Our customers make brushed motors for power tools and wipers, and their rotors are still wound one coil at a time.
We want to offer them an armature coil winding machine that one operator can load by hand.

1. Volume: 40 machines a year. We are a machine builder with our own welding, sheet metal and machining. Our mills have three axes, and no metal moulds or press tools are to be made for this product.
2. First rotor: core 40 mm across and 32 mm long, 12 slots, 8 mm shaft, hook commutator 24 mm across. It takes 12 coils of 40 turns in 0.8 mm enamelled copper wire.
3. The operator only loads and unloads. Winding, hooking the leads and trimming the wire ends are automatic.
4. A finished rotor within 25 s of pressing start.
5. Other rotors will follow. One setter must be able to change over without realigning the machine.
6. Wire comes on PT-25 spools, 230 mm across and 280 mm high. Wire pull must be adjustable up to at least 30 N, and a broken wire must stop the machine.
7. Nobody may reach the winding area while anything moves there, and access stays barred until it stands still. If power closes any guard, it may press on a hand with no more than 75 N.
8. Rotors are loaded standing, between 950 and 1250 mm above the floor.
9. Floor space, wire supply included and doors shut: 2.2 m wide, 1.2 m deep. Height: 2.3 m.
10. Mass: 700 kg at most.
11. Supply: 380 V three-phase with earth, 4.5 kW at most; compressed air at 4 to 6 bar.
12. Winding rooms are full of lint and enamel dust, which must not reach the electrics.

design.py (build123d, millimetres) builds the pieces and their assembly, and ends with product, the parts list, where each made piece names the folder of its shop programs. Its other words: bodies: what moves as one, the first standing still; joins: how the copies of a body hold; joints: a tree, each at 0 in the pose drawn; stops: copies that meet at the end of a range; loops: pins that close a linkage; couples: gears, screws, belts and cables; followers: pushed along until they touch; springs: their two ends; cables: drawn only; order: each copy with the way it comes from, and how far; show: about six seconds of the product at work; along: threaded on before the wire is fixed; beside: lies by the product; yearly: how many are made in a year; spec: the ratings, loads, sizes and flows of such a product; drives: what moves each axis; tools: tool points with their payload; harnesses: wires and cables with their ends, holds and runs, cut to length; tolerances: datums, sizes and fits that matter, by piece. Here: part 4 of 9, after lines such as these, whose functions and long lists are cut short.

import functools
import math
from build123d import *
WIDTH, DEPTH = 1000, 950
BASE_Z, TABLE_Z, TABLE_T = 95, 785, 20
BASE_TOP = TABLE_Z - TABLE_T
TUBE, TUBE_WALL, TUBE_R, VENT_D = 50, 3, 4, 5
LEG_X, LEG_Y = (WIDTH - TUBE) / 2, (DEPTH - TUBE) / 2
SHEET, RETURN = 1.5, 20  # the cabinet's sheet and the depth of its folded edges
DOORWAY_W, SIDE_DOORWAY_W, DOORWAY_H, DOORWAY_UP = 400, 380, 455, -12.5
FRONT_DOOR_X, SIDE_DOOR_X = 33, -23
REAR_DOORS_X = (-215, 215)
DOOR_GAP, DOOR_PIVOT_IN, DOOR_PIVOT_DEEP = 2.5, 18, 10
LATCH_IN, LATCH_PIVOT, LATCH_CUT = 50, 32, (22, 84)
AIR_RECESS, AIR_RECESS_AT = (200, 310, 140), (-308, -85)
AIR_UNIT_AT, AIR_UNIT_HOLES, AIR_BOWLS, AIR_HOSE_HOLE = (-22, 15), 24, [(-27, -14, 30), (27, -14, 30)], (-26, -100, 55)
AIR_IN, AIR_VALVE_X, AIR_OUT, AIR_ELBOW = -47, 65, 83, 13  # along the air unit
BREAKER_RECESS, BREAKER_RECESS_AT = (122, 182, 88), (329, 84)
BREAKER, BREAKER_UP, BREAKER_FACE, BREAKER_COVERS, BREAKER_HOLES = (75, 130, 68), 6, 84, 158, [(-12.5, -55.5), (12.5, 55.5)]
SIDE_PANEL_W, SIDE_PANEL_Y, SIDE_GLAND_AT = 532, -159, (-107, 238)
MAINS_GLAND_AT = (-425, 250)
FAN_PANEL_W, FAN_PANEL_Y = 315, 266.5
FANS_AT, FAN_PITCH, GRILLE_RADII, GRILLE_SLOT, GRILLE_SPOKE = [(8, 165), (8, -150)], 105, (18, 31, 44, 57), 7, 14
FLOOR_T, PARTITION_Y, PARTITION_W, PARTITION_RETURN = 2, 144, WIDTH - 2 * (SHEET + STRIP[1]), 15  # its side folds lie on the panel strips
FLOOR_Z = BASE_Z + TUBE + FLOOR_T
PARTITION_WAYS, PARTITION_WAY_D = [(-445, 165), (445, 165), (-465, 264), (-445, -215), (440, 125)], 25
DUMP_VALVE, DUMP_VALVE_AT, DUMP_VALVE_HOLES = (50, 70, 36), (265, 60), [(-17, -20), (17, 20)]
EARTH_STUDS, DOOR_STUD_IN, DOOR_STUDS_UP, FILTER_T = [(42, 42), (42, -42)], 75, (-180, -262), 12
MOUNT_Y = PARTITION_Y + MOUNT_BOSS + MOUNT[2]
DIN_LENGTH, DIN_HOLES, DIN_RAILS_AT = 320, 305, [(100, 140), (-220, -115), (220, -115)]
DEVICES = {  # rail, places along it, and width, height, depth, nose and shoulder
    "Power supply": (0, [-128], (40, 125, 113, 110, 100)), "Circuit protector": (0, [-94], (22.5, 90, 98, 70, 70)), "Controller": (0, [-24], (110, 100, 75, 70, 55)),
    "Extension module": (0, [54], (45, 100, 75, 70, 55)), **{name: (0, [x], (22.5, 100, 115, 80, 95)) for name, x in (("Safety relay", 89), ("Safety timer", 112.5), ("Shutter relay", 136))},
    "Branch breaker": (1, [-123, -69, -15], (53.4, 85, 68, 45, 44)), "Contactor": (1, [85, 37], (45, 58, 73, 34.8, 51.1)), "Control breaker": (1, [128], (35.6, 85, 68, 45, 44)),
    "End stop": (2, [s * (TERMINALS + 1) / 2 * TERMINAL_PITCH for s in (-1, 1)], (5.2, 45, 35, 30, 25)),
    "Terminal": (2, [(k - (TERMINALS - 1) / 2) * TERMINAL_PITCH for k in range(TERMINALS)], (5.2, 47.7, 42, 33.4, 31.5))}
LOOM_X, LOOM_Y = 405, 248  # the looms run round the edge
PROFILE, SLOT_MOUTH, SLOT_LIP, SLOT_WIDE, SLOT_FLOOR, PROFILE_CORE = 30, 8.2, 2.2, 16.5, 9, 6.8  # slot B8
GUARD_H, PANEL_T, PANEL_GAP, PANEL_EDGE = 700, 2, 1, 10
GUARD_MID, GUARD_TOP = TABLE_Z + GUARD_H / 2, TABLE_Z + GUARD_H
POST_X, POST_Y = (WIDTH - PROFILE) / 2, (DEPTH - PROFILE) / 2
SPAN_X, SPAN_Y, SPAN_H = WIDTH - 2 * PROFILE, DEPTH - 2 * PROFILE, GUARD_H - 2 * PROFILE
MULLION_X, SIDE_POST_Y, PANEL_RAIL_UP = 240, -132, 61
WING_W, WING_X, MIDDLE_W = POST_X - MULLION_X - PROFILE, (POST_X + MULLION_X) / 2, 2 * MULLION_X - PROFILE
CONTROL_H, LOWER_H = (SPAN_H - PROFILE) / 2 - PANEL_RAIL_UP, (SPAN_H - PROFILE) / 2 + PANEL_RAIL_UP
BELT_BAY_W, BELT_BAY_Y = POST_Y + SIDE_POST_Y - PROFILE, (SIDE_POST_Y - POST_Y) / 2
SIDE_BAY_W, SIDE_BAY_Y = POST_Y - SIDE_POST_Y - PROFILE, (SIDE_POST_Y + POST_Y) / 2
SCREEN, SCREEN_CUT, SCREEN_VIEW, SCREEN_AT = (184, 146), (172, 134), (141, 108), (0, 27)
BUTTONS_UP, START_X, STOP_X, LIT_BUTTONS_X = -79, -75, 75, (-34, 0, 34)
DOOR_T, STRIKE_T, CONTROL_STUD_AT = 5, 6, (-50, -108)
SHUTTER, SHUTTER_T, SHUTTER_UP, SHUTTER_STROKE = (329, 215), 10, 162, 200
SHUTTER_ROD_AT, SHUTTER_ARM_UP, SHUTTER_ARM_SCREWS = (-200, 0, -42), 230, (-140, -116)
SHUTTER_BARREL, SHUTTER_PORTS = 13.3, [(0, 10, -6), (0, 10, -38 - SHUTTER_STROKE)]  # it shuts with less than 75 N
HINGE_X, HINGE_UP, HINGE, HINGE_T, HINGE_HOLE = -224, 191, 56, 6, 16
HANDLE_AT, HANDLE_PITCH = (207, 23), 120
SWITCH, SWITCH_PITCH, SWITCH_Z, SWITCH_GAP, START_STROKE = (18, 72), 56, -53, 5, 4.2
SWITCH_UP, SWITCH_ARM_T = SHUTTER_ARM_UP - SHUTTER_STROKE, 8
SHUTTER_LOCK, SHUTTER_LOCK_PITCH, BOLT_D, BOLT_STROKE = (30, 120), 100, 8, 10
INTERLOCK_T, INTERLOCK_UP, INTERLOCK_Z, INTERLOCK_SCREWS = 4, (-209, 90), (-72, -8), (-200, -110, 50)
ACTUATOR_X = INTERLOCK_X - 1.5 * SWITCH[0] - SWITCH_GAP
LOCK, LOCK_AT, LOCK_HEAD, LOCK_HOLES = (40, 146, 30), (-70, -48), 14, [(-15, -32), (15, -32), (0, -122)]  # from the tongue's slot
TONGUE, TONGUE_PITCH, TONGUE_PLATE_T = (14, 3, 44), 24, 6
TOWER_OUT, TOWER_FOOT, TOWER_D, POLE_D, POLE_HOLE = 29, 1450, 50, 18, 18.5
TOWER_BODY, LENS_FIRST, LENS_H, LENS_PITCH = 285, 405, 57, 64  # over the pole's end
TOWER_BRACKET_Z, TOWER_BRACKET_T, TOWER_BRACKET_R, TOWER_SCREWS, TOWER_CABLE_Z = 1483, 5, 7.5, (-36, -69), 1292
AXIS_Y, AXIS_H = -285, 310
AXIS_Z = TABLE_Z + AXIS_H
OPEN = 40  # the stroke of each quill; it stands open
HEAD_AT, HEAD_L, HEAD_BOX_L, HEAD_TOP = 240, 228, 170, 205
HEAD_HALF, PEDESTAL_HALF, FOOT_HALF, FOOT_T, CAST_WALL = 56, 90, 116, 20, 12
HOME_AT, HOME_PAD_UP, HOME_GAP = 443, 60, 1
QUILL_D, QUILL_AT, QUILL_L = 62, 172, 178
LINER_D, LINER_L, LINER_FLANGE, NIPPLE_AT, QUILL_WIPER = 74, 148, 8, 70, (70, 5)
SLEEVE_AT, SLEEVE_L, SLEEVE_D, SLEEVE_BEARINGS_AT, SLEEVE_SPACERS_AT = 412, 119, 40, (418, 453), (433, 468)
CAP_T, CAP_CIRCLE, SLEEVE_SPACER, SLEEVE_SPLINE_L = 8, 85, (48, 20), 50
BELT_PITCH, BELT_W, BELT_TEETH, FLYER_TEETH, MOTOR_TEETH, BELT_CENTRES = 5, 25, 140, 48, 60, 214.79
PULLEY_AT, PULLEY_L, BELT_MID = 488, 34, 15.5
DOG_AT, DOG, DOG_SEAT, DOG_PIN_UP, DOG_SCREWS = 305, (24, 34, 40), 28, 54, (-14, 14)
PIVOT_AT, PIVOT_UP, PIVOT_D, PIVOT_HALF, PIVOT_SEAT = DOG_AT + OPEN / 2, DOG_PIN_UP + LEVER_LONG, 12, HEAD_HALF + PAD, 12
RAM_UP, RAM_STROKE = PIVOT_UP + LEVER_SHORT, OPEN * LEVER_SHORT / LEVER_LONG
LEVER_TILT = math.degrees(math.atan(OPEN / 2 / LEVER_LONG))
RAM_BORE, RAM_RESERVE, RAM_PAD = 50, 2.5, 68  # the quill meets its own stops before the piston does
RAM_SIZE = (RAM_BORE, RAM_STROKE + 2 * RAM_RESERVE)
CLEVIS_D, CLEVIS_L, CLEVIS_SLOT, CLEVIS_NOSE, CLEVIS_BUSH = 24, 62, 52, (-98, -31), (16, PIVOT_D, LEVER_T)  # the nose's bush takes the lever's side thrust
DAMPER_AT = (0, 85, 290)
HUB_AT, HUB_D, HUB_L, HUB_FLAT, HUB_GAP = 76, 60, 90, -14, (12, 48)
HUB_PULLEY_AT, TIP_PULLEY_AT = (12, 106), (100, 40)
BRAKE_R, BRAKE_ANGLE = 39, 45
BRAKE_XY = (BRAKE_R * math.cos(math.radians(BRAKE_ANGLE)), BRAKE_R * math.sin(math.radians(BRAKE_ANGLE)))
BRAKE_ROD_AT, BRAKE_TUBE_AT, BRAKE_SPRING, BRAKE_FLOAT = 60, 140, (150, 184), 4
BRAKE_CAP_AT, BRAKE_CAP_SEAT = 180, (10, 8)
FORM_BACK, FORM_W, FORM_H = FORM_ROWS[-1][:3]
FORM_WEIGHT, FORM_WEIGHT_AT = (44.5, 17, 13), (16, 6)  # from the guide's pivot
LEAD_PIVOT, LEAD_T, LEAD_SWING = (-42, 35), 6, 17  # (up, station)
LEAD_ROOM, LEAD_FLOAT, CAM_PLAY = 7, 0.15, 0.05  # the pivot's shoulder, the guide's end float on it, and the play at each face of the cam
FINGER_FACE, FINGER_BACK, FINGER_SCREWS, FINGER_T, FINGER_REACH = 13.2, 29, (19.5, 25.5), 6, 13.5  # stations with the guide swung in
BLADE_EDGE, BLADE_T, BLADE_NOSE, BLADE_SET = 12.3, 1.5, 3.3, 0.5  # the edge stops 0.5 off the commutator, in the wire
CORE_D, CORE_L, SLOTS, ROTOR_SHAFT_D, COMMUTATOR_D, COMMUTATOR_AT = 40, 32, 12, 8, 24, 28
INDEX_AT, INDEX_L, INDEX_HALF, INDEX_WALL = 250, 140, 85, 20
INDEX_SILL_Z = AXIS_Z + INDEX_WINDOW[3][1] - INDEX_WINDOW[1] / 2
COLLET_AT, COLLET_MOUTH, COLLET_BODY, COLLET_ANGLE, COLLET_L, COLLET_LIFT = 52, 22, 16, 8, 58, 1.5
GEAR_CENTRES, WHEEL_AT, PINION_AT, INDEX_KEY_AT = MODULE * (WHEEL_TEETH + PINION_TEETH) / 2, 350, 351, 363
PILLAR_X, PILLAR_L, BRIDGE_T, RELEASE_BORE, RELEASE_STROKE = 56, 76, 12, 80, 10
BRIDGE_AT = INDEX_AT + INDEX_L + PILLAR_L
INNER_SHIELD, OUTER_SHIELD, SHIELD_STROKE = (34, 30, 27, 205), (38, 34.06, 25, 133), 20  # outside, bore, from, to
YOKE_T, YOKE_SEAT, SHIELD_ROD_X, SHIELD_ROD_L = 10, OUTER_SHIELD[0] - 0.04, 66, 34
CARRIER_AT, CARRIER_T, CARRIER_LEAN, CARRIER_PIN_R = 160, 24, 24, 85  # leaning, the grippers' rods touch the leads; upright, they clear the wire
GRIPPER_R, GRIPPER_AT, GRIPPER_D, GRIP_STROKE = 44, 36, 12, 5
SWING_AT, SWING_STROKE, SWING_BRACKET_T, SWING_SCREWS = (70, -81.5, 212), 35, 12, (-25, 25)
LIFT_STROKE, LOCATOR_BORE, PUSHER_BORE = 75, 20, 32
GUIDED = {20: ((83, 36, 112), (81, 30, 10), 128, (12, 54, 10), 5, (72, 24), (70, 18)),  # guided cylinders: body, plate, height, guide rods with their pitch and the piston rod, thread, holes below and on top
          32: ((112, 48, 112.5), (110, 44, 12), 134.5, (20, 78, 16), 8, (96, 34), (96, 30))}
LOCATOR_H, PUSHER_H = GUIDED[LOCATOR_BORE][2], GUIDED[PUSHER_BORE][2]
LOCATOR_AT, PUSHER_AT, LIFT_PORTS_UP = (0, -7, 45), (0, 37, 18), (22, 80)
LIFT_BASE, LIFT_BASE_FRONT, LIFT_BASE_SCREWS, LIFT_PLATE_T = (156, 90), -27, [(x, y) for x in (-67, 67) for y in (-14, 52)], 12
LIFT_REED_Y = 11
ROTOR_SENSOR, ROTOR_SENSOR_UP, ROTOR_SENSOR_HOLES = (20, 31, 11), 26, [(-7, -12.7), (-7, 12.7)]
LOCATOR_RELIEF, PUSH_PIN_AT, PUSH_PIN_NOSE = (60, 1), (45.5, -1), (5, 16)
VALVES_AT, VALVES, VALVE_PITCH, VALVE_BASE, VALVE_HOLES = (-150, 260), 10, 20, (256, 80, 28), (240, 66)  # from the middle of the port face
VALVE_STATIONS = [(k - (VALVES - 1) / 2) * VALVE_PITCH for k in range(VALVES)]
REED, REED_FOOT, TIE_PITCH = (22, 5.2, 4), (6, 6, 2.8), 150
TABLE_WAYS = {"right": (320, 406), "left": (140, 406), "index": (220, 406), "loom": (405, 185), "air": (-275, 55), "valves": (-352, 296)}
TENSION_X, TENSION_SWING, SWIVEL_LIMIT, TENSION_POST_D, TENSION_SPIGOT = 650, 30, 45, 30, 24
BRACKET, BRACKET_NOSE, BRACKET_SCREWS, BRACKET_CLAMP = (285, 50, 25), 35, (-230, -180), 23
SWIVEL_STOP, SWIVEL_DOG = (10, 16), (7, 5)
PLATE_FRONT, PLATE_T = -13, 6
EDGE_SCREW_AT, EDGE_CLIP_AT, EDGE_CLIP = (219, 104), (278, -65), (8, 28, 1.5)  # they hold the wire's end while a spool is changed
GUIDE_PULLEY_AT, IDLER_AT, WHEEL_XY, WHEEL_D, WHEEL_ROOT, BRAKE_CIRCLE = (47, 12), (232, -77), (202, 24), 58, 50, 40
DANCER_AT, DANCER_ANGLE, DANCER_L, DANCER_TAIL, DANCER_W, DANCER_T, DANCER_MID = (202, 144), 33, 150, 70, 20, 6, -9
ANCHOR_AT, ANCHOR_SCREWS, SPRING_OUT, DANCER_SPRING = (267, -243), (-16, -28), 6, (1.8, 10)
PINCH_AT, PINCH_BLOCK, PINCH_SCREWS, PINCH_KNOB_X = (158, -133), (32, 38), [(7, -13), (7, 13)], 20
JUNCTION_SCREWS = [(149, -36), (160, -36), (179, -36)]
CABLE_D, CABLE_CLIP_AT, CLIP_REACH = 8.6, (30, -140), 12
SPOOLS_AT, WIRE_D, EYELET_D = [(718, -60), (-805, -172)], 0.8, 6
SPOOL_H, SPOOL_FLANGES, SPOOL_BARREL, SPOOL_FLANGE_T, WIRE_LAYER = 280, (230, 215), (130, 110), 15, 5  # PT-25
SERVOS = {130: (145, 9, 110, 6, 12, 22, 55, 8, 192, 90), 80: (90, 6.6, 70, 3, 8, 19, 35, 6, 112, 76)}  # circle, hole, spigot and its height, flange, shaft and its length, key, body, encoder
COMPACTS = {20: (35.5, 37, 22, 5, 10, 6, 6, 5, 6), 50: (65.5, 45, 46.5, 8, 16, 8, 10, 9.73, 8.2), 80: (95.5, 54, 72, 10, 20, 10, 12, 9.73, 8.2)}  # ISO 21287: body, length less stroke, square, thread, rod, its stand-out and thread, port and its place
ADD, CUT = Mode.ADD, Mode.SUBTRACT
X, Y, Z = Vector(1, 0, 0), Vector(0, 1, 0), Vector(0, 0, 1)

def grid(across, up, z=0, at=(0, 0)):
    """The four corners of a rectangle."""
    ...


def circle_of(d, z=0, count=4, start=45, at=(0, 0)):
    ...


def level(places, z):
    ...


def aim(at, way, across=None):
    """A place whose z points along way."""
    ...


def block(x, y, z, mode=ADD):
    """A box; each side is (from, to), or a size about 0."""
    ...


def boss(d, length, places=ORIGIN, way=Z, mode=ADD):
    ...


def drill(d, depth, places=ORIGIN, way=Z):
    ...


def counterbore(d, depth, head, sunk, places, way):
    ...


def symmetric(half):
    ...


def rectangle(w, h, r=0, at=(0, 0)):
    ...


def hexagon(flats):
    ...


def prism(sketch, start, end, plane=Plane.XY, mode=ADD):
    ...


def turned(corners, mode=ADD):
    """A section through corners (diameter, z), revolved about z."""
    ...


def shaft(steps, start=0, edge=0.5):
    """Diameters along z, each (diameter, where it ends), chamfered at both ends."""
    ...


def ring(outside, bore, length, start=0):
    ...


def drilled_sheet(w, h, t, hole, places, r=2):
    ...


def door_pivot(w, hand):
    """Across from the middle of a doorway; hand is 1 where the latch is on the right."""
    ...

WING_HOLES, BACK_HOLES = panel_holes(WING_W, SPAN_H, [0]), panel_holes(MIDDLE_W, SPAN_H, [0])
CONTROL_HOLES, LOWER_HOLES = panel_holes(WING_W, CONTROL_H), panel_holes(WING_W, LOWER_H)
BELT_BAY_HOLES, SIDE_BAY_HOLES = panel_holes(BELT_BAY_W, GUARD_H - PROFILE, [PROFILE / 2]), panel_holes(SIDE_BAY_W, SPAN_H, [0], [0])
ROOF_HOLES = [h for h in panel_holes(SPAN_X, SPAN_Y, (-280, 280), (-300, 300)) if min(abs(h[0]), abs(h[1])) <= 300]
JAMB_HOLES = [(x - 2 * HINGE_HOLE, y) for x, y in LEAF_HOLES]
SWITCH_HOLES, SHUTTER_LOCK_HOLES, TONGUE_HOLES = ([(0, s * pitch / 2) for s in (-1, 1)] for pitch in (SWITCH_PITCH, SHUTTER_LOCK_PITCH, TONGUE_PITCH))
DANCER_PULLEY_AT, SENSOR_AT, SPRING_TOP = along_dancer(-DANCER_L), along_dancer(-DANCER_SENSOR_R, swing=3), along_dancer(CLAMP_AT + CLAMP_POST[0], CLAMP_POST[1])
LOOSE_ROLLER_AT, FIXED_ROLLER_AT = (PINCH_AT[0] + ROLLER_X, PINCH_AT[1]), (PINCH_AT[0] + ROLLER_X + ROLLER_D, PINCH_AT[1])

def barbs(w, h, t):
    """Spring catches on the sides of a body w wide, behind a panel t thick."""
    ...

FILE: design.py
def make_shutter_switch():
    """It reads the shutter's coded actuator, and shoots its bolt into it."""
    deep = SWITCH[0]
    with BuildPart() as switch:
        prism(rectangle(*SHUTTER_LOCK, 2), 0, deep)
        counterbore(5.5, deep, 9.5, 6, level(SHUTTER_LOCK_HOLES, deep), -Z)
        drill(BOLT_D + 0.1, deep - 0.5, [(0, 0, deep)], -Z)
    return switch.part


def make_switch_actuator():
    w, h = SWITCH
    with BuildPart() as actuator:
        prism(rectangle(w, h, 2), 0, w)
        counterbore(4.5, w, 9.5, 6, level(SWITCH_HOLES, w), -Z)
        drill(BOLT_D + 2, BOLT_STROKE - SWITCH_GAP + 2, [(w / 2, 0, w / 2)], -X)
    return actuator.part


def make_guard_lock():
    w, h, deep = LOCK
    with BuildPart() as lock:
        prism(rectangle(w, h, 2, (0, LOCK_HEAD - h / 2)), 0, deep)
        block((8 - w / 2, w / 2), TONGUE[1] + 1, (2.5, deep - 6), CUT)
        counterbore(5.5, deep, 9, deep / 2, level(LOCK_HOLES, deep), -Z)
        drill(10, 2, [(0, -60, deep)], -Z)  # auxiliary release
    return lock.part


def make_lock_tongue():
    w, t, length = TONGUE
    with BuildPart() as tongue:
        add(drilled_sheet(w + 2, TONGUE_PITCH + 12, t, 4.5, TONGUE_HOLES))
        block(w, t, (0, length))
        block(w - 7, t, (length - 12, length - 5), CUT)  # for the bolt
    return tongue.part


def make_dog_screw():
    (d, length), (dog, reach) = SWIVEL_STOP, SWIVEL_DOG
    with BuildPart() as screw:
        shaft([(dog, reach - length), (d, 0)], -length, 0.5)
        prism(hexagon(d / 2), -4, 0, mode=CUT)
    return screw.part


def make_round_cylinder():
    """ISO 6432, bore 12; the shoulder behind the nose is z = 0."""
    back = -SHUTTER_STROKE - 44
    with BuildPart() as body:
        shaft([(16, back), (20, back + 12), (SHUTTER_BARREL, -12), (20, 0), (16, 17)], back - 17)
        for s in (-1, 1):
            block((s * 6, s * 9), 18, (back - 17, back), CUT)
        drill(6, 12, [(-6, 0, back - 9)], X)
        drill(6.1, 5 - back, [(0, 0, 17)], -Z)
        drill(5, 5, SHUTTER_PORTS, -Y)
    return body.part


def make_touch_panel():
    w, h = SCREEN_CUT
    with BuildPart() as housing:
        prism(rectangle(*SCREEN, 3), 0, 6)
        chamfer(housing.edges().group_by(Axis.Z)[-1], 1.5)
        block(w - 0.4, h - 0.4, (-42, 0))
        barbs(w - 0.4, 60, PANEL_T)
        block(*SCREEN_VIEW, (4, 6), CUT)
    return housing.part


def make_button_body():
    with BuildPart() as body:
        shaft([(22, 0), (29.5, 11)], -14)
        drill(18.1, 14, [(0, 0, -3)])
    return body.part


def make_start_button():
    with BuildPart() as button:
        turned([(0, 2), (18, 2), (18, 15.2), (24, 15.2), (24, 21, 2), (0, 21)])
    return button.part


def make_stop_button():
    with BuildPart() as head:
        turned([(0, 3), (18, 3), (18, 17), (28, 17), (28, 24), (40, 26), (40, 35, 3), (20, 39), (0, 39)])
    return head.part


def make_contact_block():
    with BuildPart() as contacts:
        block(29.5, 38, (-47, -9))
        drill(22, 5, [(0, 0, -14)])
    return contacts.part


def make_lit_button():
    with BuildPart() as body:
        prism(rectangle(24, 24, 1.5), 0, 6)
        boss(16, 32, way=-Z)
    return body.part


def make_legend_plate():
    with BuildPart() as plate:
        prism(symmetric([(15, -15, 14), (15, 27, 2)]), 0, 1)
        drill(22.3, 1)
    return plate.part


def make_tower():
    top = LENS_FIRST + 2 * LENS_PITCH + LENS_H
    waists = [c for z in (LENS_FIRST + k * LENS_PITCH for k in range(3)) for c in ((TOWER_D, z), (TOWER_D - 6, z), (TOWER_D - 6, z + LENS_H), (TOWER_D, z + LENS_H))]
    with BuildPart() as tower:
        turned([(0, TOWER_BODY), (TOWER_D, TOWER_BODY, 3), *waists, (TOWER_D, top + 12, 8), (0, top + 12)])
        with Locations(*[(0, 0, LENS_FIRST - 16 - 7 * k) for k in range(4)]):
            with PolarLocations(TOWER_D / 2, 6):
                Box(8, 14, 3, mode=CUT)  # buzzer slots
    return tower.part


def plug_stations(square):
    length, encoder = SERVOS[square][8:]
    return -0.55 * length, 0.45 * encoder - length


def make_servo_housing(square):
    circle, hole, spigot, spigot_h, flange, d, _, _, length, encoder = SERVOS[square]
    with BuildPart() as housing:
        block(square, square, (0.3 * encoder - length, 0))
        chamfer(housing.edges().filter_by(Axis.Z), 0.06 * square)
        drill(2 * hole, length, circle_of(circle, -flange), -Z)
        block(encoder, encoder, (-length, 0.3 * encoder - length))
        drill(2 * hole, length, circle_of(circle, -flange), -Z)  # room for the screws
        boss(spigot - 0.03, spigot_h)
        drill(hole, flange, circle_of(circle), -Z)
        with Locations(*[(0, square / 2, z) for z in plug_stations(square)]):
            Box(0.3 * square, 0.3 * square, 0.2 * encoder)  # plug bases
        drill(d + 0.2, spigot_h + 0.8 * length, [(0, 0, spigot_h)], -Z)
    return housing.part


def make_servo_shaft(square):
    d, out, key, length = SERVOS[square][5:9]
    with BuildPart() as rotor:
        shaft([(d, out)], -0.75 * length)
        block(key, (0, d / 2 + 0.4 * key), (0.28 * out, 0.88 * out))
    return rotor.part


def compact_ports(bore, stroke):
    side, dead, *_, port_at = COMPACTS[bore]
    return [(0, -side / 2, z) for z in (-port_at, port_at - dead - stroke)]


def make_compact_body(bore, stroke):
    """ISO 21287; the front face is z = 0, the ports face -y."""
    side, dead, square, thread, rod, _, _, port, port_at = COMPACTS[bore]
    length = dead + stroke
    with BuildPart() as body:
        prism(rectangle(side, side, 0.1 * side), -length, 0)
        drill(0.85 * thread, length, grid(square, square), -Z)
        drill(port, 4.5 if port == 5 else 7.5, compact_ports(bore, stroke), Y)
        drill(rod + 0.2, length - 2 * port_at, way=-Z)
        with PolarLocations(side / 2, 3, 0, 270):
            Box(2 * REED[2], REED[1], 2 * length, mode=CUT)  # T-slots for the reed switches
        with PolarLocations(side / 2 - REED[2] + REED_FOOT[2] / 2, 3, 0, 270):
            Box(REED_FOOT[2], REED_FOOT[1], 2 * length, mode=CUT)
    return body.part


def make_compact_rod(bore, stroke):
    """Its end is z = 0."""
    _, dead, _, _, d, out, thread, _, port_at = COMPACTS[bore]
    with BuildPart() as rod:
        shaft([(d, 0)], 2 * port_at + 0.5 - dead - stroke - out)
        drill(thread, thread + 6, way=-Z)
    return rod.part

def lift_ports(bore):
    return [(-GUIDED[bore][0][0] / 2, 0, z) for z in LIFT_PORTS_UP]


def make_lift_body(bore):
    (w, deep, high), _, _, (guide, pitch, rod), screw, holes, _ = GUIDED[bore]
    with BuildPart() as body:
        prism(rectangle(w, deep, 2), 0, high)
        drill(guide + 0.1, high, [(s * pitch / 2, 0, 2) for s in (-1, 1)])
        drill(rod + 0.2, high, [(0, 0, 12)])
        drill(screw, 13, grid(*holes))
        drill(9.73, 6.5, lift_ports(bore), X)
        for _, wide, sunk in (REED, REED_FOOT):  # T-slot for the reed switches
            prism(rectangle(sunk, wide, at=(REED[2] - (w + sunk) / 2, LIFT_REED_Y)), 0, high, mode=CUT)
    return body.part


def make_lift_slide(bore):
    _, (w, deep, t), top, (guide, pitch, rod), screw, _, holes = GUIDED[bore]
    with BuildPart() as slide:
        prism(rectangle(w, deep, 2), top - t, top)
        boss(guide, top - 4, [(s * pitch / 2, 0, 3) for s in (-1, 1)])
        boss(rod, top - 14, [(0, 0, 13)])
        drill(screw, t, grid(*holes, top), -Z)
    return slide.part


def make_rotor_sensor():
    """It looks along y, up at the rotor's shaft."""
    w, h, t = ROTOR_SENSOR
    with BuildPart() as sensor:
        add(drilled_sheet(w, h, t, 3.2, ROTOR_SENSOR_HOLES, 1))
        block(w - 8, (h / 2 - 0.5, h / 2), (2, t - 2), CUT)  # window
    return sensor.part


def make_quill_wiper():
    d, wide = QUILL_WIPER
    with BuildPart() as wiper:
        turned([(QUILL_D - 0.04, 0), (QUILL_D + 1.5, 0), (QUILL_D + 4, 2), (d - 2, 0.3), (d + 0.04, 0.3), (d + 0.04, wide), (QUILL_D + 2, wide), (QUILL_D - 0.04, 0.6)])
    return wiper.part


def make_damper_body():
    with BuildPart() as body:
        shaft([(12, 0)], -52)
        drill(3.3, 18, way=-Z)
    return body.part


BELT_RADII = [n * BELT_PITCH / (2 * math.pi) for n in (FLYER_TEETH, MOTOR_TEETH)]
BELT_LEAN = math.asin((BELT_RADII[0] - BELT_RADII[1]) / BELT_CENTRES)
BELT_RUN = BELT_CENTRES * math.cos(BELT_LEAN)
BELT_LAND, BELT_BACK = 0.57, 1.17  # inside and outside the pitch line


def on_belt(s, h):
    """s along the pitch line from the flyer pulley, h outside it; the motor pulley lies along x."""
    (r1, r2), a = BELT_RADII, BELT_LEAN
    wrap = r2 * (math.pi - 2 * a)
    if s < BELT_RUN:
        return (r1 + h) * math.sin(a) + s * math.cos(a), (r1 + h) * math.cos(a) - s * math.sin(a)
    if (s := s - BELT_RUN) < wrap:
        return BELT_CENTRES + (r2 + h) * math.sin(a + s / r2), (r2 + h) * math.cos(a + s / r2)
    if (s := s - wrap) < BELT_RUN:
        return BELT_CENTRES + (r2 + h) * math.sin(a) - s * math.cos(a), -(r2 + h) * math.cos(a) - s * math.sin(a)
    turn = a - (s - BELT_RUN) / r1
    return (r1 + h) * math.sin(turn), -(r1 + h) * math.cos(turn)


def make_belt():
    tooth = [(-1.55, 0), (-1.1, 1.7), (1.1, 1.7), (1.55, 0)]
    (x1, y1), (x2, y2) = on_belt(0, BELT_BACK), on_belt(BELT_RUN, BELT_BACK)
    with BuildPart() as belt:
        with BuildLine(Plane.XY) as back:
            Line((x1, y1), (x2, y2))
            ThreePointArc((x2, y2), (BELT_CENTRES + BELT_RADII[1] + BELT_BACK, 0), (x2, -y2))
            Line((x2, -y2), (x1, -y1))
            ThreePointArc((x1, -y1), (-BELT_RADII[0] - BELT_BACK, 0), (x1, y1))
        teeth = Wire.make_polygon([on_belt((k + 0.5) * BELT_PITCH + u, -BELT_LAND - deep) for k in range(BELT_TEETH) for u, deep in tooth])
        prism(Face(back.wire(), [teeth]), -BELT_W / 2, BELT_W / 2)
    return belt.part


def timing_pulley(teeth, first_groove, bore, key, flanged=False):
    """HTD 5M; the keyway lies toward -x."""
    tip = teeth * BELT_PITCH / (2 * math.pi) - BELT_LAND
    with BuildPart() as pulley:
        with BuildSketch():
            Circle(tip)
            with PolarLocations(tip - 0.5, teeth, 90 - math.degrees(BELT_LEAN + first_groove / (tip + BELT_LAND))):
                Circle(1.7, mode=CUT)
        extrude(amount=2 * BELT_MID)
        if flanged:
            boss(2 * tip + 8, 2, [(0, 0, 0), (0, 0, 2 * BELT_MID - 2)])
        boss(58, PULLEY_L)
        drill(bore, PULLEY_L)
        block((-bore / 2 - 3.3, 0), key, (0, PULLEY_L), CUT)
    return pulley.part


def make_flyer_pulley():
    return timing_pulley(FLYER_TEETH, BELT_PITCH / 2, SLEEVE_D, 12, flanged=True)


def make_motor_pulley():
    """It has no flanges, so the slack belt slides on from its end."""
    with BuildPart() as pulley:
        add(timing_pulley(MOTOR_TEETH, BELT_PITCH / 2 - BELT_RUN, 22, 8))
        drill(6, 50, [(0, 0, BELT_MID)], -X)
    return pulley.part


def make_brake_case():
    with BuildPart() as case:
        shaft([(91, 0), (22, 3)], -50, 1)
        drill(8.1, 45, [(0, 0, 3)], -Z)
        drill(4, 10, circle_of(BRAKE_CIRCLE, count=3, start=90), -Z)
    return case.part


def make_junction_box():
    with BuildPart() as box:
        prism(rectangle(50, 20, 3, (15, 0)), -22, 0)
        drill(3, 8, [(x - JUNCTION_SCREWS[0][0], 0, 0) for x, _ in JUNCTION_SCREWS], -Z)
    return box.part


def make_edge_clip():
    """It grips the edge x = 0 of the tension plate."""
    reach, length, wall = EDGE_CLIP
    with BuildPart() as clip:
        prism(rectangle(reach, length, wall, (wall - reach / 2, 0)), -PLATE_T / 2 - wall, PLATE_T / 2 + wall)
        block((-reach, 0), length, PLATE_T - 0.08, CUT)
    return clip.part


def make_cable_clip():
    """The cable runs along y, beside the screw."""
    middle = [(-CLIP_REACH, -5, CABLE_D / 2 + 1.3)]
    with BuildPart() as clip:
        block((-CLIP_REACH, 5), 10, (0, 2.6))
        boss(CABLE_D + 2.6, 10, middle, Y)
        drill(CABLE_D, 10, middle, Y)
        drill(4.3, 2.6)
    return clip.part


def make_spool():
    (foot, head), (low, high), t = SPOOL_FLANGES, SPOOL_BARREL, SPOOL_FLANGE_T
    with BuildPart() as spool:
        turned([(low - 10, 0), (foot, 0, 2), (foot, t, 4), (low, t), (high, SPOOL_H - t), (head, SPOOL_H - t, 6), (head, SPOOL_H, 4), (30, SPOOL_H), (30, SPOOL_H - t), (high - 10, SPOOL_H - t)])
        for inner in (108, 140, 172):  # the flange's ribs
            turned([(inner, SPOOL_H - 8), (inner + 24, SPOOL_H - 8), (inner + 24, SPOOL_H), (inner, SPOOL_H)], CUT)
    return spool.part


def make_wire_pack():
    (low, high), t = SPOOL_BARREL, SPOOL_FLANGE_T
    with BuildPart() as pack:
        turned([(low, t), (low + 2 * WIRE_LAYER, t), (high + 2 * WIRE_LAYER, SPOOL_H - t), (high, SPOOL_H - t)])
    return pack.part


def make_rotor():
    with BuildPart() as rotor:
        with BuildSketch(Plane.XY.offset(-CORE_L / 2)):
            Circle(CORE_D / 2)
            with PolarLocations(0, SLOTS, 180 / SLOTS):
                Polygon((9.5, -1.2), (17.5, -3.2), (18.6, -1), (21, -1), (21, 1), (18.6, 1), (17.5, 3.2), (9.5, 1.2), align=None, mode=CUT)
        extrude(amount=CORE_L)
        shaft([(ROTOR_SHAFT_D, COLLET_AT + 26)], -62, 0.3)
    return rotor.part


def make_commutator():
    with BuildPart() as commutator:
        boss(COMMUTATOR_D, 18)
        with Locations((0, 0, 0.6)):
            with PolarLocations(COMMUTATOR_D / 2 + 0.5, SLOTS):
                Box(3, 1.6, 1.2)
        with Locations((0, 0, 2)):
            with PolarLocations(COMMUTATOR_D / 2 + 2, SLOTS):
                Box(0.8, 1.6, 4)  # hooks
        drill(ROTOR_SHAFT_D, 18)
    return commutator.part


def make_eyelet(d=EYELET_D):
    with BuildPart() as eyelet:
        turned([(d - 2, -5), (d - 0.05, -5), (d - 0.05, 0), (d + 3, 0), (d + 3, 1.5), (3.5, 1.5, 1.2), (3.5, -1)])
    return eyelet.part


def make_hole_plug(d):
    with BuildPart() as plug:
        turned([(0, 1.5), (d + 3, 1.5, 1), (d + 3, 0), (d - 0.1, 0), (d - 0.1, -SHEET), (d + 0.8, -SHEET), (d - 1, -8), (d - 2.4, -8), (d - 2.4, 0), (0, 0)])
        for x, y in ((2 * d, 3), (3, 2 * d)):
            block(x, y, (-8, 0), CUT)
    return plug.part


def make_dancer_spring():
    """Between the middles of its two eyes, which lie across x. The dancer floats on 27 to 38 N of wire, or on 15 to 19 N with the clamp right in."""
    length, (wire, d) = math.dist(SPRING_TOP, ANCHOR_AT), DANCER_SPRING
    eyes = [(-wire / 2, 0, 0), (-wire / 2, 0, length)]
    with BuildPart() as spring:
        add(ring(d, d - 2 * wire, length - 8, 4))
        boss(9, wire, eyes, X)
        block(wire, 9, (0, 5))
        block(wire, 9, (length - 5, length))
        drill(5.05, wire, eyes, X)
    return spring.part


def make_lever_stud():
    with BuildPart() as stud:
        shaft([(8, 0), (13, 6), (11.5, 14), (4.4, 23), (8.5, 25.5)], -40)
    return stud.part


def make_lever_grip():
    with BuildPart() as grip:
        for x, z, w, h in ((0, 18, 11.5, 9), (19, 22, 10, 8), (41, 31, 12, 8), (63, 35, 12.5, 7.5)):
            with BuildSketch(Plane((x, 0, z), x_dir=Y, z_dir=X)):
                Ellipse(w / 2, h / 2)
        loft()
        fillet(grip.edges().group_by(Axis.X)[-1], 1.8)
        turned([(0, 6), (18.5, 6), (16.3, 26, 1.5), (0, 26)])
        turned([(0, 6), (11.6, 6), (11.6, 14), (4.6, 14), (4.6, 23), (8.8, 23), (8.8, 27), (0, 27)], CUT)
    return grip.part


# ======== Places


def row(points, way=Z, across=None):
    return [aim(p, way, across) for p in points]


def on(frames, *places):
    """Every place in every frame; a number is a place on z."""
    listed = lambda item: item if isinstance(item, list) else [item if isinstance(item, Location) else Pos(0, 0, item)]
    return [frame * place for frame in listed(frames) for item in places for place in listed(item)]


def both(places, across=Y):
    """Places on the right, then their mirror images, for a piece that is symmetric across its own x, y or z."""
    flip = lambda v, turn=False: Vector(-v.X, v.Y, v.Z) * (-1 if turn else 1)
    return places + [aim(flip(p.origin), flip(p.z_dir, across == Z), flip(p.x_dir, across == X)) for p in map(Plane, places)]


def sides(z):
    """Front, right, rear and left, each as seen from outside: x to the right, y up."""
    return [Rot(0, 0, 90 * k) * Pos(0, -(WIDTH if k % 2 else DEPTH) / 2, z) * Rot(90, 0, 0) for k in range(4)]


HANDS, LEVELS, FLIP = ("right", "left"), ("upper", "lower"), Rot(0, 180, 0)
FLOOR, TABLE = Location(), Pos(0, 0, TABLE_Z)
FEET = row(grid(2 * LEG_X, 2 * LEG_Y))
FRONT, RIGHT, REAR, LEFT = sides((BASE_Z + BASE_TOP) / 2)
RIGHT_PANEL, LEFT_PANEL = RIGHT * Pos(SIDE_PANEL_Y, 0), LEFT * Pos(-SIDE_PANEL_Y, 0)
FAN_PANELS = [RIGHT * Pos(FAN_PANEL_Y, 0), LEFT * Pos(-FAN_PANEL_Y, 0)]
FANS, FILTERS = (on(panel, row(level(FANS_AT, -SHEET), -Z)) for panel in FAN_PANELS)
PARTITION = REAR * Pos(0, FLOOR_T / 2, PARTITION_Y - DEPTH / 2)
PARTITION_HOLES = on(PARTITION, row(level(PARTITION_WAYS, 0)))
DUMP = PARTITION * Pos(*DUMP_VALVE_AT, -SHEET) * FLIP
AIR_BACK, BREAKER_BACK = FRONT * Pos(*AIR_RECESS_AT, -AIR_RECESS[2]), FRONT * Pos(*BREAKER_RECESS_AT, -BREAKER_RECESS[2])
AIR_UNIT, MAIN_BREAKER = AIR_BACK * Pos(*AIR_UNIT_AT), BREAKER_BACK * Pos(0, BREAKER_UP)
AIR_ELBOWS, AIR_KNOB = on(AIR_UNIT, aim((AIR_IN, 0, 30), -X, -Y), aim((AIR_OUT, 0, 30), X, -Z)), AIR_UNIT * aim((AIR_VALVE_X, 0, 30), Y)
TOGGLE = MAIN_BREAKER * Pos(0, 0, BREAKER[2] - 9) * Rot(25, 0, 0)
GLANDS = [RIGHT_PANEL * Pos(*SIDE_GLAND_AT), LEFT_PANEL * Pos(-SIDE_GLAND_AT[0], SIDE_GLAND_AT[1]), REAR * Pos(*MAINS_GLAND_AT)]
DOORWAYS = [(panel * Pos(x, DOORWAY_UP), w, hand) for panel, x, w, hand in (
    (FRONT, FRONT_DOOR_X, DOORWAY_W, 1), (REAR, REAR_DOORS_X[0], DOORWAY_W, 1), (REAR, REAR_DOORS_X[1], DOORWAY_W, -1), (RIGHT_PANEL, SIDE_DOOR_X, SIDE_DOORWAY_W, -1))]
DOOR_PINS = [at * aim((door_pivot(w, hand), s * (DOORWAY_H / 2 + SHEET), -DOOR_PIVOT_DEEP), Y * s, Z) for at, w, hand in DOORWAYS for s in (1, -1)]
LATCHES = [at * Pos(hand * (w / 2 - LATCH_IN), LATCH_PIVOT) for at, w, hand in DOORWAYS]
PLAIN_LATCHES, KEY_LATCHES = LATCHES[::3], LATCHES[1:3]  # the switch cabinet opens only with a key
SEALED_DOORWAYS = [at for at, _, _ in DOORWAYS[1:3]]
MOUNTING = REAR * Pos(0, 0, MOUNT_Y - DEPTH / 2)
ON_RAILS = {name: on(MOUNTING * Pos(*DIN_RAILS_AT[rail], 7.5), row([(x, 0, 0) for x in places])) for name, (rail, places, _) in DEVICES.items()}
BREAKER_STUDS = on(BREAKER_BACK, row(level(EARTH_STUDS, -SHEET), -Z))
DOOR_STUDS = [at * aim((hand * (DOOR_STUD_IN - w / 2), up - DOORWAY_UP, -SHEET), -Z, X * -hand) for at, w, hand in DOORWAYS for up in DOOR_STUDS_UP]  # on each door, and under it

DOOR, GUARD_RIGHT, GUARD_REAR, GUARD_LEFT = sides(GUARD_MID)
POSTS = row([(x * POST_X, y * POST_Y, TABLE_Z) for x, y in ((1, -1), (-1, -1), (-1, 1), (1, 1))])
SILL_RAILS, TOP_RAILS = (on([DOOR, GUARD_REAR], aim((-SPAN_X / 2, s * (GUARD_H - PROFILE) / 2, -PROFILE / 2), X, -Z)) for s in (-1, 1))
MULLIONS = on([DOOR, GUARD_REAR], row([(s * MULLION_X, -SPAN_H / 2, -PROFILE / 2) for s in (1, -1)], Y, Z))
PANEL_RAIL = DOOR * aim((MULLION_X + PROFILE / 2, PANEL_RAIL_UP, -PROFILE / 2), X)
SIDE_TOP_RAILS = row([(s * POST_X, -SPAN_Y / 2, GUARD_TOP - PROFILE / 2) for s in (1, -1)], Y, -X)
SIDE_POSTS = row([(s * POST_X, SIDE_POST_Y, TABLE_Z) for s in (1, -1)])
SIDE_SILLS = row([(s * POST_X, SIDE_POST_Y + PROFILE / 2, TABLE_Z + PROFILE / 2) for s in (1, -1)], Y, -X)
CORE_SCREWS = [screw for bars, length in ((SILL_RAILS + TOP_RAILS, SPAN_X), (MULLIONS, SPAN_H), (PANEL_RAIL, WING_W), (SIDE_TOP_RAILS, SPAN_Y), (SIDE_SILLS, SIDE_BAY_W))
               for screw in on(bars, Pos(0, 0, -SLOT_LIP) * FLIP, length + SLOT_LIP)] + on(SIDE_POSTS, GUARD_H - PROFILE + SLOT_LIP)
WINGS = [DOOR * Pos(-WING_X, 0), GUARD_REAR * Pos(-WING_X, 0), GUARD_REAR * Pos(WING_X, 0)]
CONTROLS, LOWER_BAY, ROOF = DOOR * Pos(WING_X, (SPAN_H - CONTROL_H) / 2), DOOR * Pos(WING_X, (LOWER_H - SPAN_H) / 2), Pos(0, 0, GUARD_TOP)
BELT_BAYS = [GUARD_RIGHT * Pos(BELT_BAY_Y, -PROFILE / 2), GUARD_LEFT * Pos(-BELT_BAY_Y, -PROFILE / 2)]
SIDE_BAYS = [GUARD_RIGHT * Pos(SIDE_BAY_Y, 0), GUARD_LEFT * Pos(-SIDE_BAY_Y, 0)]
BAYS = [*((at, WING_HOLES) for at in WINGS), (GUARD_REAR, BACK_HOLES), (CONTROLS, CONTROL_HOLES), (LOWER_BAY, LOWER_HOLES),
        *((at, BELT_BAY_HOLES) for at in BELT_BAYS), *((at, SIDE_BAY_HOLES) for at in SIDE_BAYS), (ROOF, ROOF_HOLES)]
PANEL_FIXINGS = [at * Pos(x, y) * Rot(0, 0, turn) for at, holes in BAYS for x, y, turn in holes]
BUTTONS, LIT_BUTTONS = (on(CONTROLS, row([(x, BUTTONS_UP, z) for x in places])) for places, z in (((START_X, STOP_X), 1), (LIT_BUTTONS_X, 0)))
STUDS = [*BREAKER_STUDS, *on(DOOR_STUDS, Rot(0, 0, 90)), CONTROLS * aim((*CONTROL_STUD_AT, -PANEL_T), -Z, Y)]  # a flat of each nut faces its lead
HINGES = on(DOOR, row([(HINGE_X, s * HINGE_UP, HINGE_T) for s in (-1, 1)]))
SHUTTER_RAM = DOOR * aim(SHUTTER_ROD_AT, Y)
INTERLOCK = DOOR * aim((MIDDLE_W / 2, 0, 0), -X, Z)
INTERLOCK_FIXINGS = on(INTERLOCK, row([(-PROFILE / 2, y, 0) for y in INTERLOCK_SCREWS]))
GUARD_LOCK, SHUTTER_SWITCH = on(INTERLOCK, Pos(*LOCK_AT[::-1], INTERLOCK_T), Pos(SWITCH_Z, SWITCH_UP, INTERLOCK_T))
LOCK_TONGUE, SHUTTER_MAGNET = on(DOOR, row([(HANDLE_AT[0], LOCK_AT[0], -DOOR_T - TONGUE_PLATE_T), (ACTUATOR_X, SHUTTER_ARM_UP, SWITCH_Z + SWITCH[0] / 2)], -Z))
TOWER = Pos(WIDTH / 2 + TOWER_OUT, -POST_Y, TOWER_FOOT)
TOWER_FIXINGS = row([(WIDTH / 2, -POST_Y, TOWER_BRACKET_Z + z) for z in TOWER_SCREWS], X)
HAMMER_NUTS = on(on(DOOR, row(level(JAMB_HOLES, 0))) + INTERLOCK_FIXINGS + TOWER_FIXINGS, -SLOT_LIP)

HEADS = [aim((0, AXIS_Y, AXIS_Z), X * s, Y * s) for s in (1, -1)]
QUILLS = on(HEADS, OPEN)
FLYERS = [QUILLS[0] * Rot(0, 0, 180), QUILLS[1]]
FLYER_MOTORS = on(HEADS, Pos(0, -BELT_CENTRES, HEAD_AT + HEAD_L))
BELTS = on(HEADS, Pos(0, 0, PULLEY_AT) * Rot(0, 0, -90))
LEVERS = on(HEADS, Pos(0, PIVOT_UP, PIVOT_AT) * Rot(-LEVER_TILT, 90, 0))
CLEVISES, RAMS = on(HEADS, Pos(0, RAM_UP, PIVOT_AT - RAM_STROKE / 2)), on(HEADS, aim((0, RAM_UP, HEAD_AT + HEAD_BOX_L), -Z))
CLEVIS_PINS = on(CLEVISES, aim((CLEVIS_D / 2, 0, 0), X, -Y))
DOGS, DAMPERS = on(QUILLS, Pos(0, DOG_SEAT, DOG_AT)), on(HEADS, Pos(*DAMPER_AT))
HOME_SENSORS = on(HEADS, aim((0, SLEEVE_SPACER[0] / 2 + HOME_GAP, HOME_AT), Y))
HEAD_LIDS = on(HEADS, aim((0, HEAD_TOP, HEAD_AT + HEAD_BOX_L / 2), Y))
FORM_BRAKES, RETURN_SPRING = on(FLYERS, Pos(*BRAKE_XY) * Rot(0, 0, BRAKE_ANGLE)), (BRAKE_SPRING[0] + HUB_GAP[0], BRAKE_CAP_AT)
LEAD_GUIDES = both([QUILLS[0] * aim(((FORM_W + LEAD_ROOM) / 2, *LEAD_PIVOT), X)], Z)
FORM_WEIGHTS = both(on(LEAD_GUIDES[0], -FORM_W - (LEAD_ROOM + FORM_WEIGHT[2]) / 2), Z)
FINGERS = [guide * Rot(0, 0, LEAD_SWING) * guide.inverse() * Pos(0, AXIS_Y, AXIS_Z) * turn * Pos(OPEN, (FORM_W + LEAD_ROOM) / 2, (FINGER_T - BLADE_T) / 2)
           for guide, turn in zip(LEAD_GUIDES, (Location(), FLIP))]  # the right lead leaves its hook upward, the left one downward

INDEX = aim((0, AXIS_Y, AXIS_Z), Y, -X)
INDEX_LID, INDEX_MOTOR = INDEX * aim((0, INDEX_HALF, INDEX_AT + INDEX_L / 2), Y), INDEX * aim((0, -GEAR_CENTRES, INDEX_AT + INDEX_L), -Z)
PILLARS = on(INDEX, row([(s * PILLAR_X, 0, INDEX_AT + INDEX_L) for s in (-1, 1)]))
RELEASE_RAM, SWING_RAM = INDEX * aim((0, 0, BRIDGE_AT + BRIDGE_T), -Z), INDEX * aim(SWING_AT, -X, Z)
SHIELD_RAM = INDEX * aim((SHIELD_ROD_X, 0, INDEX_AT - COMPACTS[20][1] - SHIELD_STROKE), -Z)
CARRIER = INDEX * Rot(0, 0, CARRIER_LEAN)
GRIPPERS = on(CARRIER, Pos(0, GRIPPER_R), Pos(0, -GRIPPER_R))
GRIPPER_RAMS = [at * aim((0, 0, CARRIER_AT + CARRIER_T), -Z, across) for at, across in zip(GRIPPERS, (X, Y))]
LIFTS = on(Pos(0, AXIS_Y, TABLE_Z), row([LOCATOR_AT, PUSHER_AT]))
PUSH_PINS = on(LIFTS[1], row([(s * PUSH_PIN_AT[0], PUSH_PIN_AT[1], PUSHER_H) for s in (1, -1)]))
ROTOR_EYE = aim((0, AXIS_Y + LIFT_BASE_FRONT, TABLE_Z + ROTOR_SENSOR_UP), -Y)

TENSION_FOOT = Pos(TENSION_X, AXIS_Y, TABLE_Z + BRACKET[2] / 2)
TENSIONER = Pos(TENSION_X, AXIS_Y, AXIS_Z) * Rot(0, 0, TENSION_SWING) * Rot(90, 0, 0)
PLATE_BACK = PLATE_FRONT - PLATE_T
DANCER, PINCH = TENSIONER * Pos(*DANCER_AT, DANCER_MID) * Rot(0, 0, DANCER_ANGLE), TENSIONER * aim((*PINCH_AT, 0), X, -Z)
DANCER_SEATS = both(on(TENSIONER, Pos(*DANCER_AT, PLATE_FRONT)))
CLAMP_LEVERS = both([TENSION_FOOT * aim((BRACKET_CLAMP, -BRACKET[1] / 2, 0), -Y) * Rot(0, 0, -100)])
SPRING_POSTS = both(on(TENSIONER, row(level([SPRING_TOP, ANCHOR_AT], 0))))
FLYER_WHEELS = on(FLYERS, row([(0, *HUB_PULLEY_AT), (0, *TIP_PULLEY_AT)], X))
DANCER_WHEELS, PLATE_WHEELS, FIXED_ROLLERS, LOOSE_ROLLERS, BRAKE_WHEELS = (both(on(TENSIONER, row(level(places, 0))), X) for places in (
    [DANCER_PULLEY_AT], [GUIDE_PULLEY_AT, IDLER_AT], [FIXED_ROLLER_AT], [LOOSE_ROLLER_AT], [WHEEL_XY]))
WHEELS = FLYER_WHEELS + DANCER_WHEELS + PLATE_WHEELS + FIXED_ROLLERS + LOOSE_ROLLERS
CABLE_CLIP = TENSIONER * aim((*CABLE_CLIP_AT, PLATE_BACK), -Z)
SPOOLS = row(level(SPOOLS_AT, 0))

# The cylinders' ports, with x along the hose
LARGE_PORTS = {"right ram": on(RAMS[0], row(compact_ports(*RAM_SIZE), -Y, X)), "left ram": on(RAMS[1], row(compact_ports(*RAM_SIZE), -Y, -X)),
               "release": on(RELEASE_RAM, row(compact_ports(RELEASE_BORE, RELEASE_STROKE), -Y, X)), "locator": on(LIFTS[0], row(lift_ports(LOCATOR_BORE), -X, -Y)), "pusher": on(LIFTS[1], row(lift_ports(PUSHER_BORE), -X, Y))}
SMALL_PORTS = {"shield": on(SHIELD_RAM, row(compact_ports(20, SHIELD_STROKE), -Y, X)), "swing": on(SWING_RAM, [aim(at, -Y, across) for at, across in zip(compact_ports(20, SWING_STROKE), (X - Z, X + Z))]),
               "upper gripper": on(GRIPPER_RAMS[0], row(compact_ports(20, GRIP_STROKE), -Y, X)), "lower gripper": on(GRIPPER_RAMS[1], row(compact_ports(20, GRIP_STROKE), -Y, -X)),
               "shutter": on(SHUTTER_RAM, row(SHUTTER_PORTS[:1], Y, -Z), row(SHUTTER_PORTS[1:], Y, Z + X / 2))}
PORTS = LARGE_PORTS | SMALL_PORTS
REEDS = {  # by axis and the end that it reads: its cylinder and its place, with x along the lead
    **{(name, state): (copy, at * aim(side * (COMPACTS[bore][0] / 2 - REED[2]) - Z * back, side, -Z)) for name, copy, at, bore, side, ends in (
        *((f"{hand} ram", f"Quill cylinder-{k + 1}", RAMS[k], RAM_BORE, X * (1 - 2 * k), {"closed": 58, "open": 22}) for k, hand in enumerate(HANDS)),
        ("release", "Release cylinder-1", RELEASE_RAM, RELEASE_BORE, X, {"clamped": 50}),
        ("swing", "Swing cylinder-1", SWING_RAM, 20, X, {"leaning": 60, "upright": 25}), ("shield", "Shield cylinder-1", SHIELD_RAM, 20, X, {"forward": 12, "back": 36}),
        *((f"{name} gripper", f"Gripper cylinder-{k + 1}", GRIPPER_RAMS[k], 20, X * (1 - 2 * k), {"shut": 28}) for k, name in enumerate(LEVELS))) for state, back in ends.items()},
    **{(name, state): (copy, at * aim((REED[2] - GUIDED[bore][0][0] / 2, LIFT_REED_Y, up), -X, Z))
       for name, copy, at, bore in (("locator", "Lift cylinder-1", LIFTS[0], LOCATOR_BORE), ("pusher", "Pusher cylinder-1", LIFTS[1], PUSHER_BORE)) for state, up in (("down", 30), ("up", 98))}}
ISLAND, WAYS = TABLE * Pos(*VALVES_AT), on(TABLE, row(level(TABLE_WAYS.values(), 0)))
STATIONS = {name: VALVES_AT[0] + x for name, x in zip(("left ram", "shutter", "locator", "pusher", "right ram", "swing", "shield", "upper gripper", "release", "lower gripper"), VALVE_STATIONS)}


def mounts(host, out, along, *places):
    """Tie mounts on a face of the host that looks along out."""
    return [(host, aim(at, out, along)) for at in places]


def on_table(along, *places):
    return mounts("Table-1", Z, along, *level(places, TABLE_Z))


def on_floor(*places):
    return mounts("Floor-1", Z, Y, *level(places, FLOOR_Z))


def on_mounting_plate(along, *places):
    return [("Mounting plate-1", MOUNTING * aim(at, Z, along)) for at in level(places, 0)]


def down_head(k):
    s, host = 1 - 2 * k, f"Flyer housing-{k + 1}"
    return (mounts(host, Y, X, (s * (HEAD_AT + 135), AXIS_Y + HEAD_HALF, AXIS_Z + RAM_UP - 18))
            + mounts(host, Y, Z, *((s * (HEAD_AT + 22), AXIS_Y + half, AXIS_Z + up) for half, up in ((HEAD_HALF, 100), (HEAD_HALF, -48), (PEDESTAL_HALF, -146), (PEDESTAL_HALF, -190)))))


def down_indexer(top, y, *heights):
    return mounts("Index housing-1", -X, Y, (-INDEX_HALF, y - 45, top)) + mounts("Index housing-1", -X, Z, *((-INDEX_HALF, y, z) for z in heights))


def to_station(name, count=1, short=100):
    return on_table(Y, *((STATIONS[name], VALVES_AT[1] - short - n * TIE_PITCH) for n in reversed(range(count))))

def behind_plate(k, at, along):
    return [(f"Tension plate-{k + 1}", both([TENSIONER * aim((*at, PLATE_BACK), -Z, along)])[k])]


LANES = {  # rows of cable ties: how thick the bundle is, and its mounts from the far end toward the valves or the cabinet
    "left ram": (14, down_head(1) + on_table(Y, (STATIONS["left ram"], -120)) + to_station("left ram", 2)),
    "right ram": (14, down_head(0) + on_table(X - Y, (235, -125)) + on_table(X, (110, -65), (0, -65), (-100, -65)) + to_station("right ram", 2)),
    "shutter": (11, to_station("shutter", 4)),
    "locator": (14, on_table(X, (-120, -345)) + on_table(Y, (-175, -285), (-185, -175), (STATIONS["locator"], -70)) + to_station("locator", 2)),
    "pusher": (12, on_table(X - Y, (-115, -125)) + on_table(Y - X / 3, (-165, -55)) + to_station("pusher", 2)),
    "swing": (11, down_indexer(975, 40, 888) + to_station("swing", short=147)),
    "shield": (11, down_indexer(1090, 65, 1040, 900) + to_station("shield", short=125)),
    "upper gripper": (11, down_indexer(1160, 90, 1045, 900) + to_station("upper gripper")),
    "release": (11, mounts("Release cylinder-1", -X, Z, (-COMPACTS[RELEASE_BORE][0] / 2, 218, AXIS_Z - 26))
                + mounts("Index housing-1", Y, Z, *((15 - INDEX_HALF, AXIS_Y + INDEX_AT + INDEX_L, z) for z in (990, 905))) + to_station("release")),
    "lower gripper": (11, mounts("Index housing-1", Z, Y, *((x, AXIS_Y + INDEX_AT + y, INDEX_SILL_Z) for x, y in ((0, 10), (-28, INDEX_L - 10)))) + on_table(Y, (STATIONS["lower gripper"], 175))),
    "right servo": (12, on_table(Y, *((TABLE_WAYS["right"][0], y) for y in (-40, 55, 150, 245)))),
    "left servo": (12, on_table(Y, *((-385, y) for y in (-40, 75, 190, 310))) + on_table(X, *((x, TABLE_WAYS["left"][1]) for x in (-290, -155, -20)))),
    "index servo": (12, on_table(X + Y, (37, 207), (108, 288))),
    "lock": (6, mounts("Control mullion-1", Y, Z, *((MULLION_X, PROFILE - DEPTH / 2, GUARD_MID + up) for up in (-45, 5)))),
    "door": (9, mounts("Panel rail-1", Y, X, *((x, PROFILE - DEPTH / 2, GUARD_MID + PANEL_RAIL_UP) for x in (295, 410))) + mounts("Tower post-1", Y, Z, (POST_X, PROFILE - DEPTH / 2, 1260))),
    "guard": (20, mounts("Tower post-1", Y, Z, (POST_X, PROFILE - DEPTH / 2, 1375)) + mounts("Side top rail-1", -Z, Y, *((POST_X, y, GUARD_TOP - PROFILE) for y in (-360, -235)))
              + mounts("Side post-1", -X, Z, *((SPAN_X / 2, SIDE_POST_Y, z) for z in range(1370, 880, -120))) + on_table(Y, (450, -43)) + on_table(Y - X / 5, (438, 45))),
    "right edge": (23, on_mounting_plate(Y, *((-LOOM_X, y) for y in (195, 65, -65, -195)))),
    "bottom edge": (23, on_mounting_plate(X, *((x, -LOOM_Y) for x in (-350, -240, -120, 0, 100, 200)))),
    "top edge": (6, on_mounting_plate(X, *((x, LOOM_Y) for x in (-320, -175, -30)))),
    "left edge": (12, on_mounting_plate(Y, *((LOOM_X, y) for y in (65, -65, -165))) + on_mounting_plate(X, (360, -212))),
    "valves": (11, on_mounting_plate(X, (280, LOOM_Y))),
    **{f"{hand} wall": (CABLE_D, mounts(f"{hand.title()} panel-1", X * -s, Y, *((s * (WIDTH / 2 - SHEET), y, 668) for y in (-150, -55, 35)))) for hand, s in zip(HANDS, (1, -1))},
    **{f"{hand} plate": (CABLE_D, behind_plate(k, (85, -60), X + 0.8 * Y)) for k, hand in enumerate(HANDS)},
    **{f"{hand} sensor": (3.5, behind_plate(k, (145, 28), Y)) for k, hand in enumerate(HANDS)},
    "dump valve": (5, mounts("Partition-1", -Y, X, *((x, PARTITION_Y - SHEET, 590) for x in (-350, -400)))),
    "mains": (10, mounts("Long rail-2", -Z, X, (388, -437, BASE_TOP - TUBE)) + mounts("Side rail-2", -Z, Y, *((465, y, BASE_TOP - TUBE) for y in (-340, -200, -60, 80, 210, 350)))),
    "feeder": (10, mounts("Front panel-1", Y, Z, *((BREAKER_RECESS_AT[0], SHEET - DEPTH / 2, z) for z in (330, 235)))
               + mounts("Floor-1", Z, X + Y, (385, -385, FLOOR_Z)) + on_floor(*((440, y) for y in (-255, -110, 35)))),
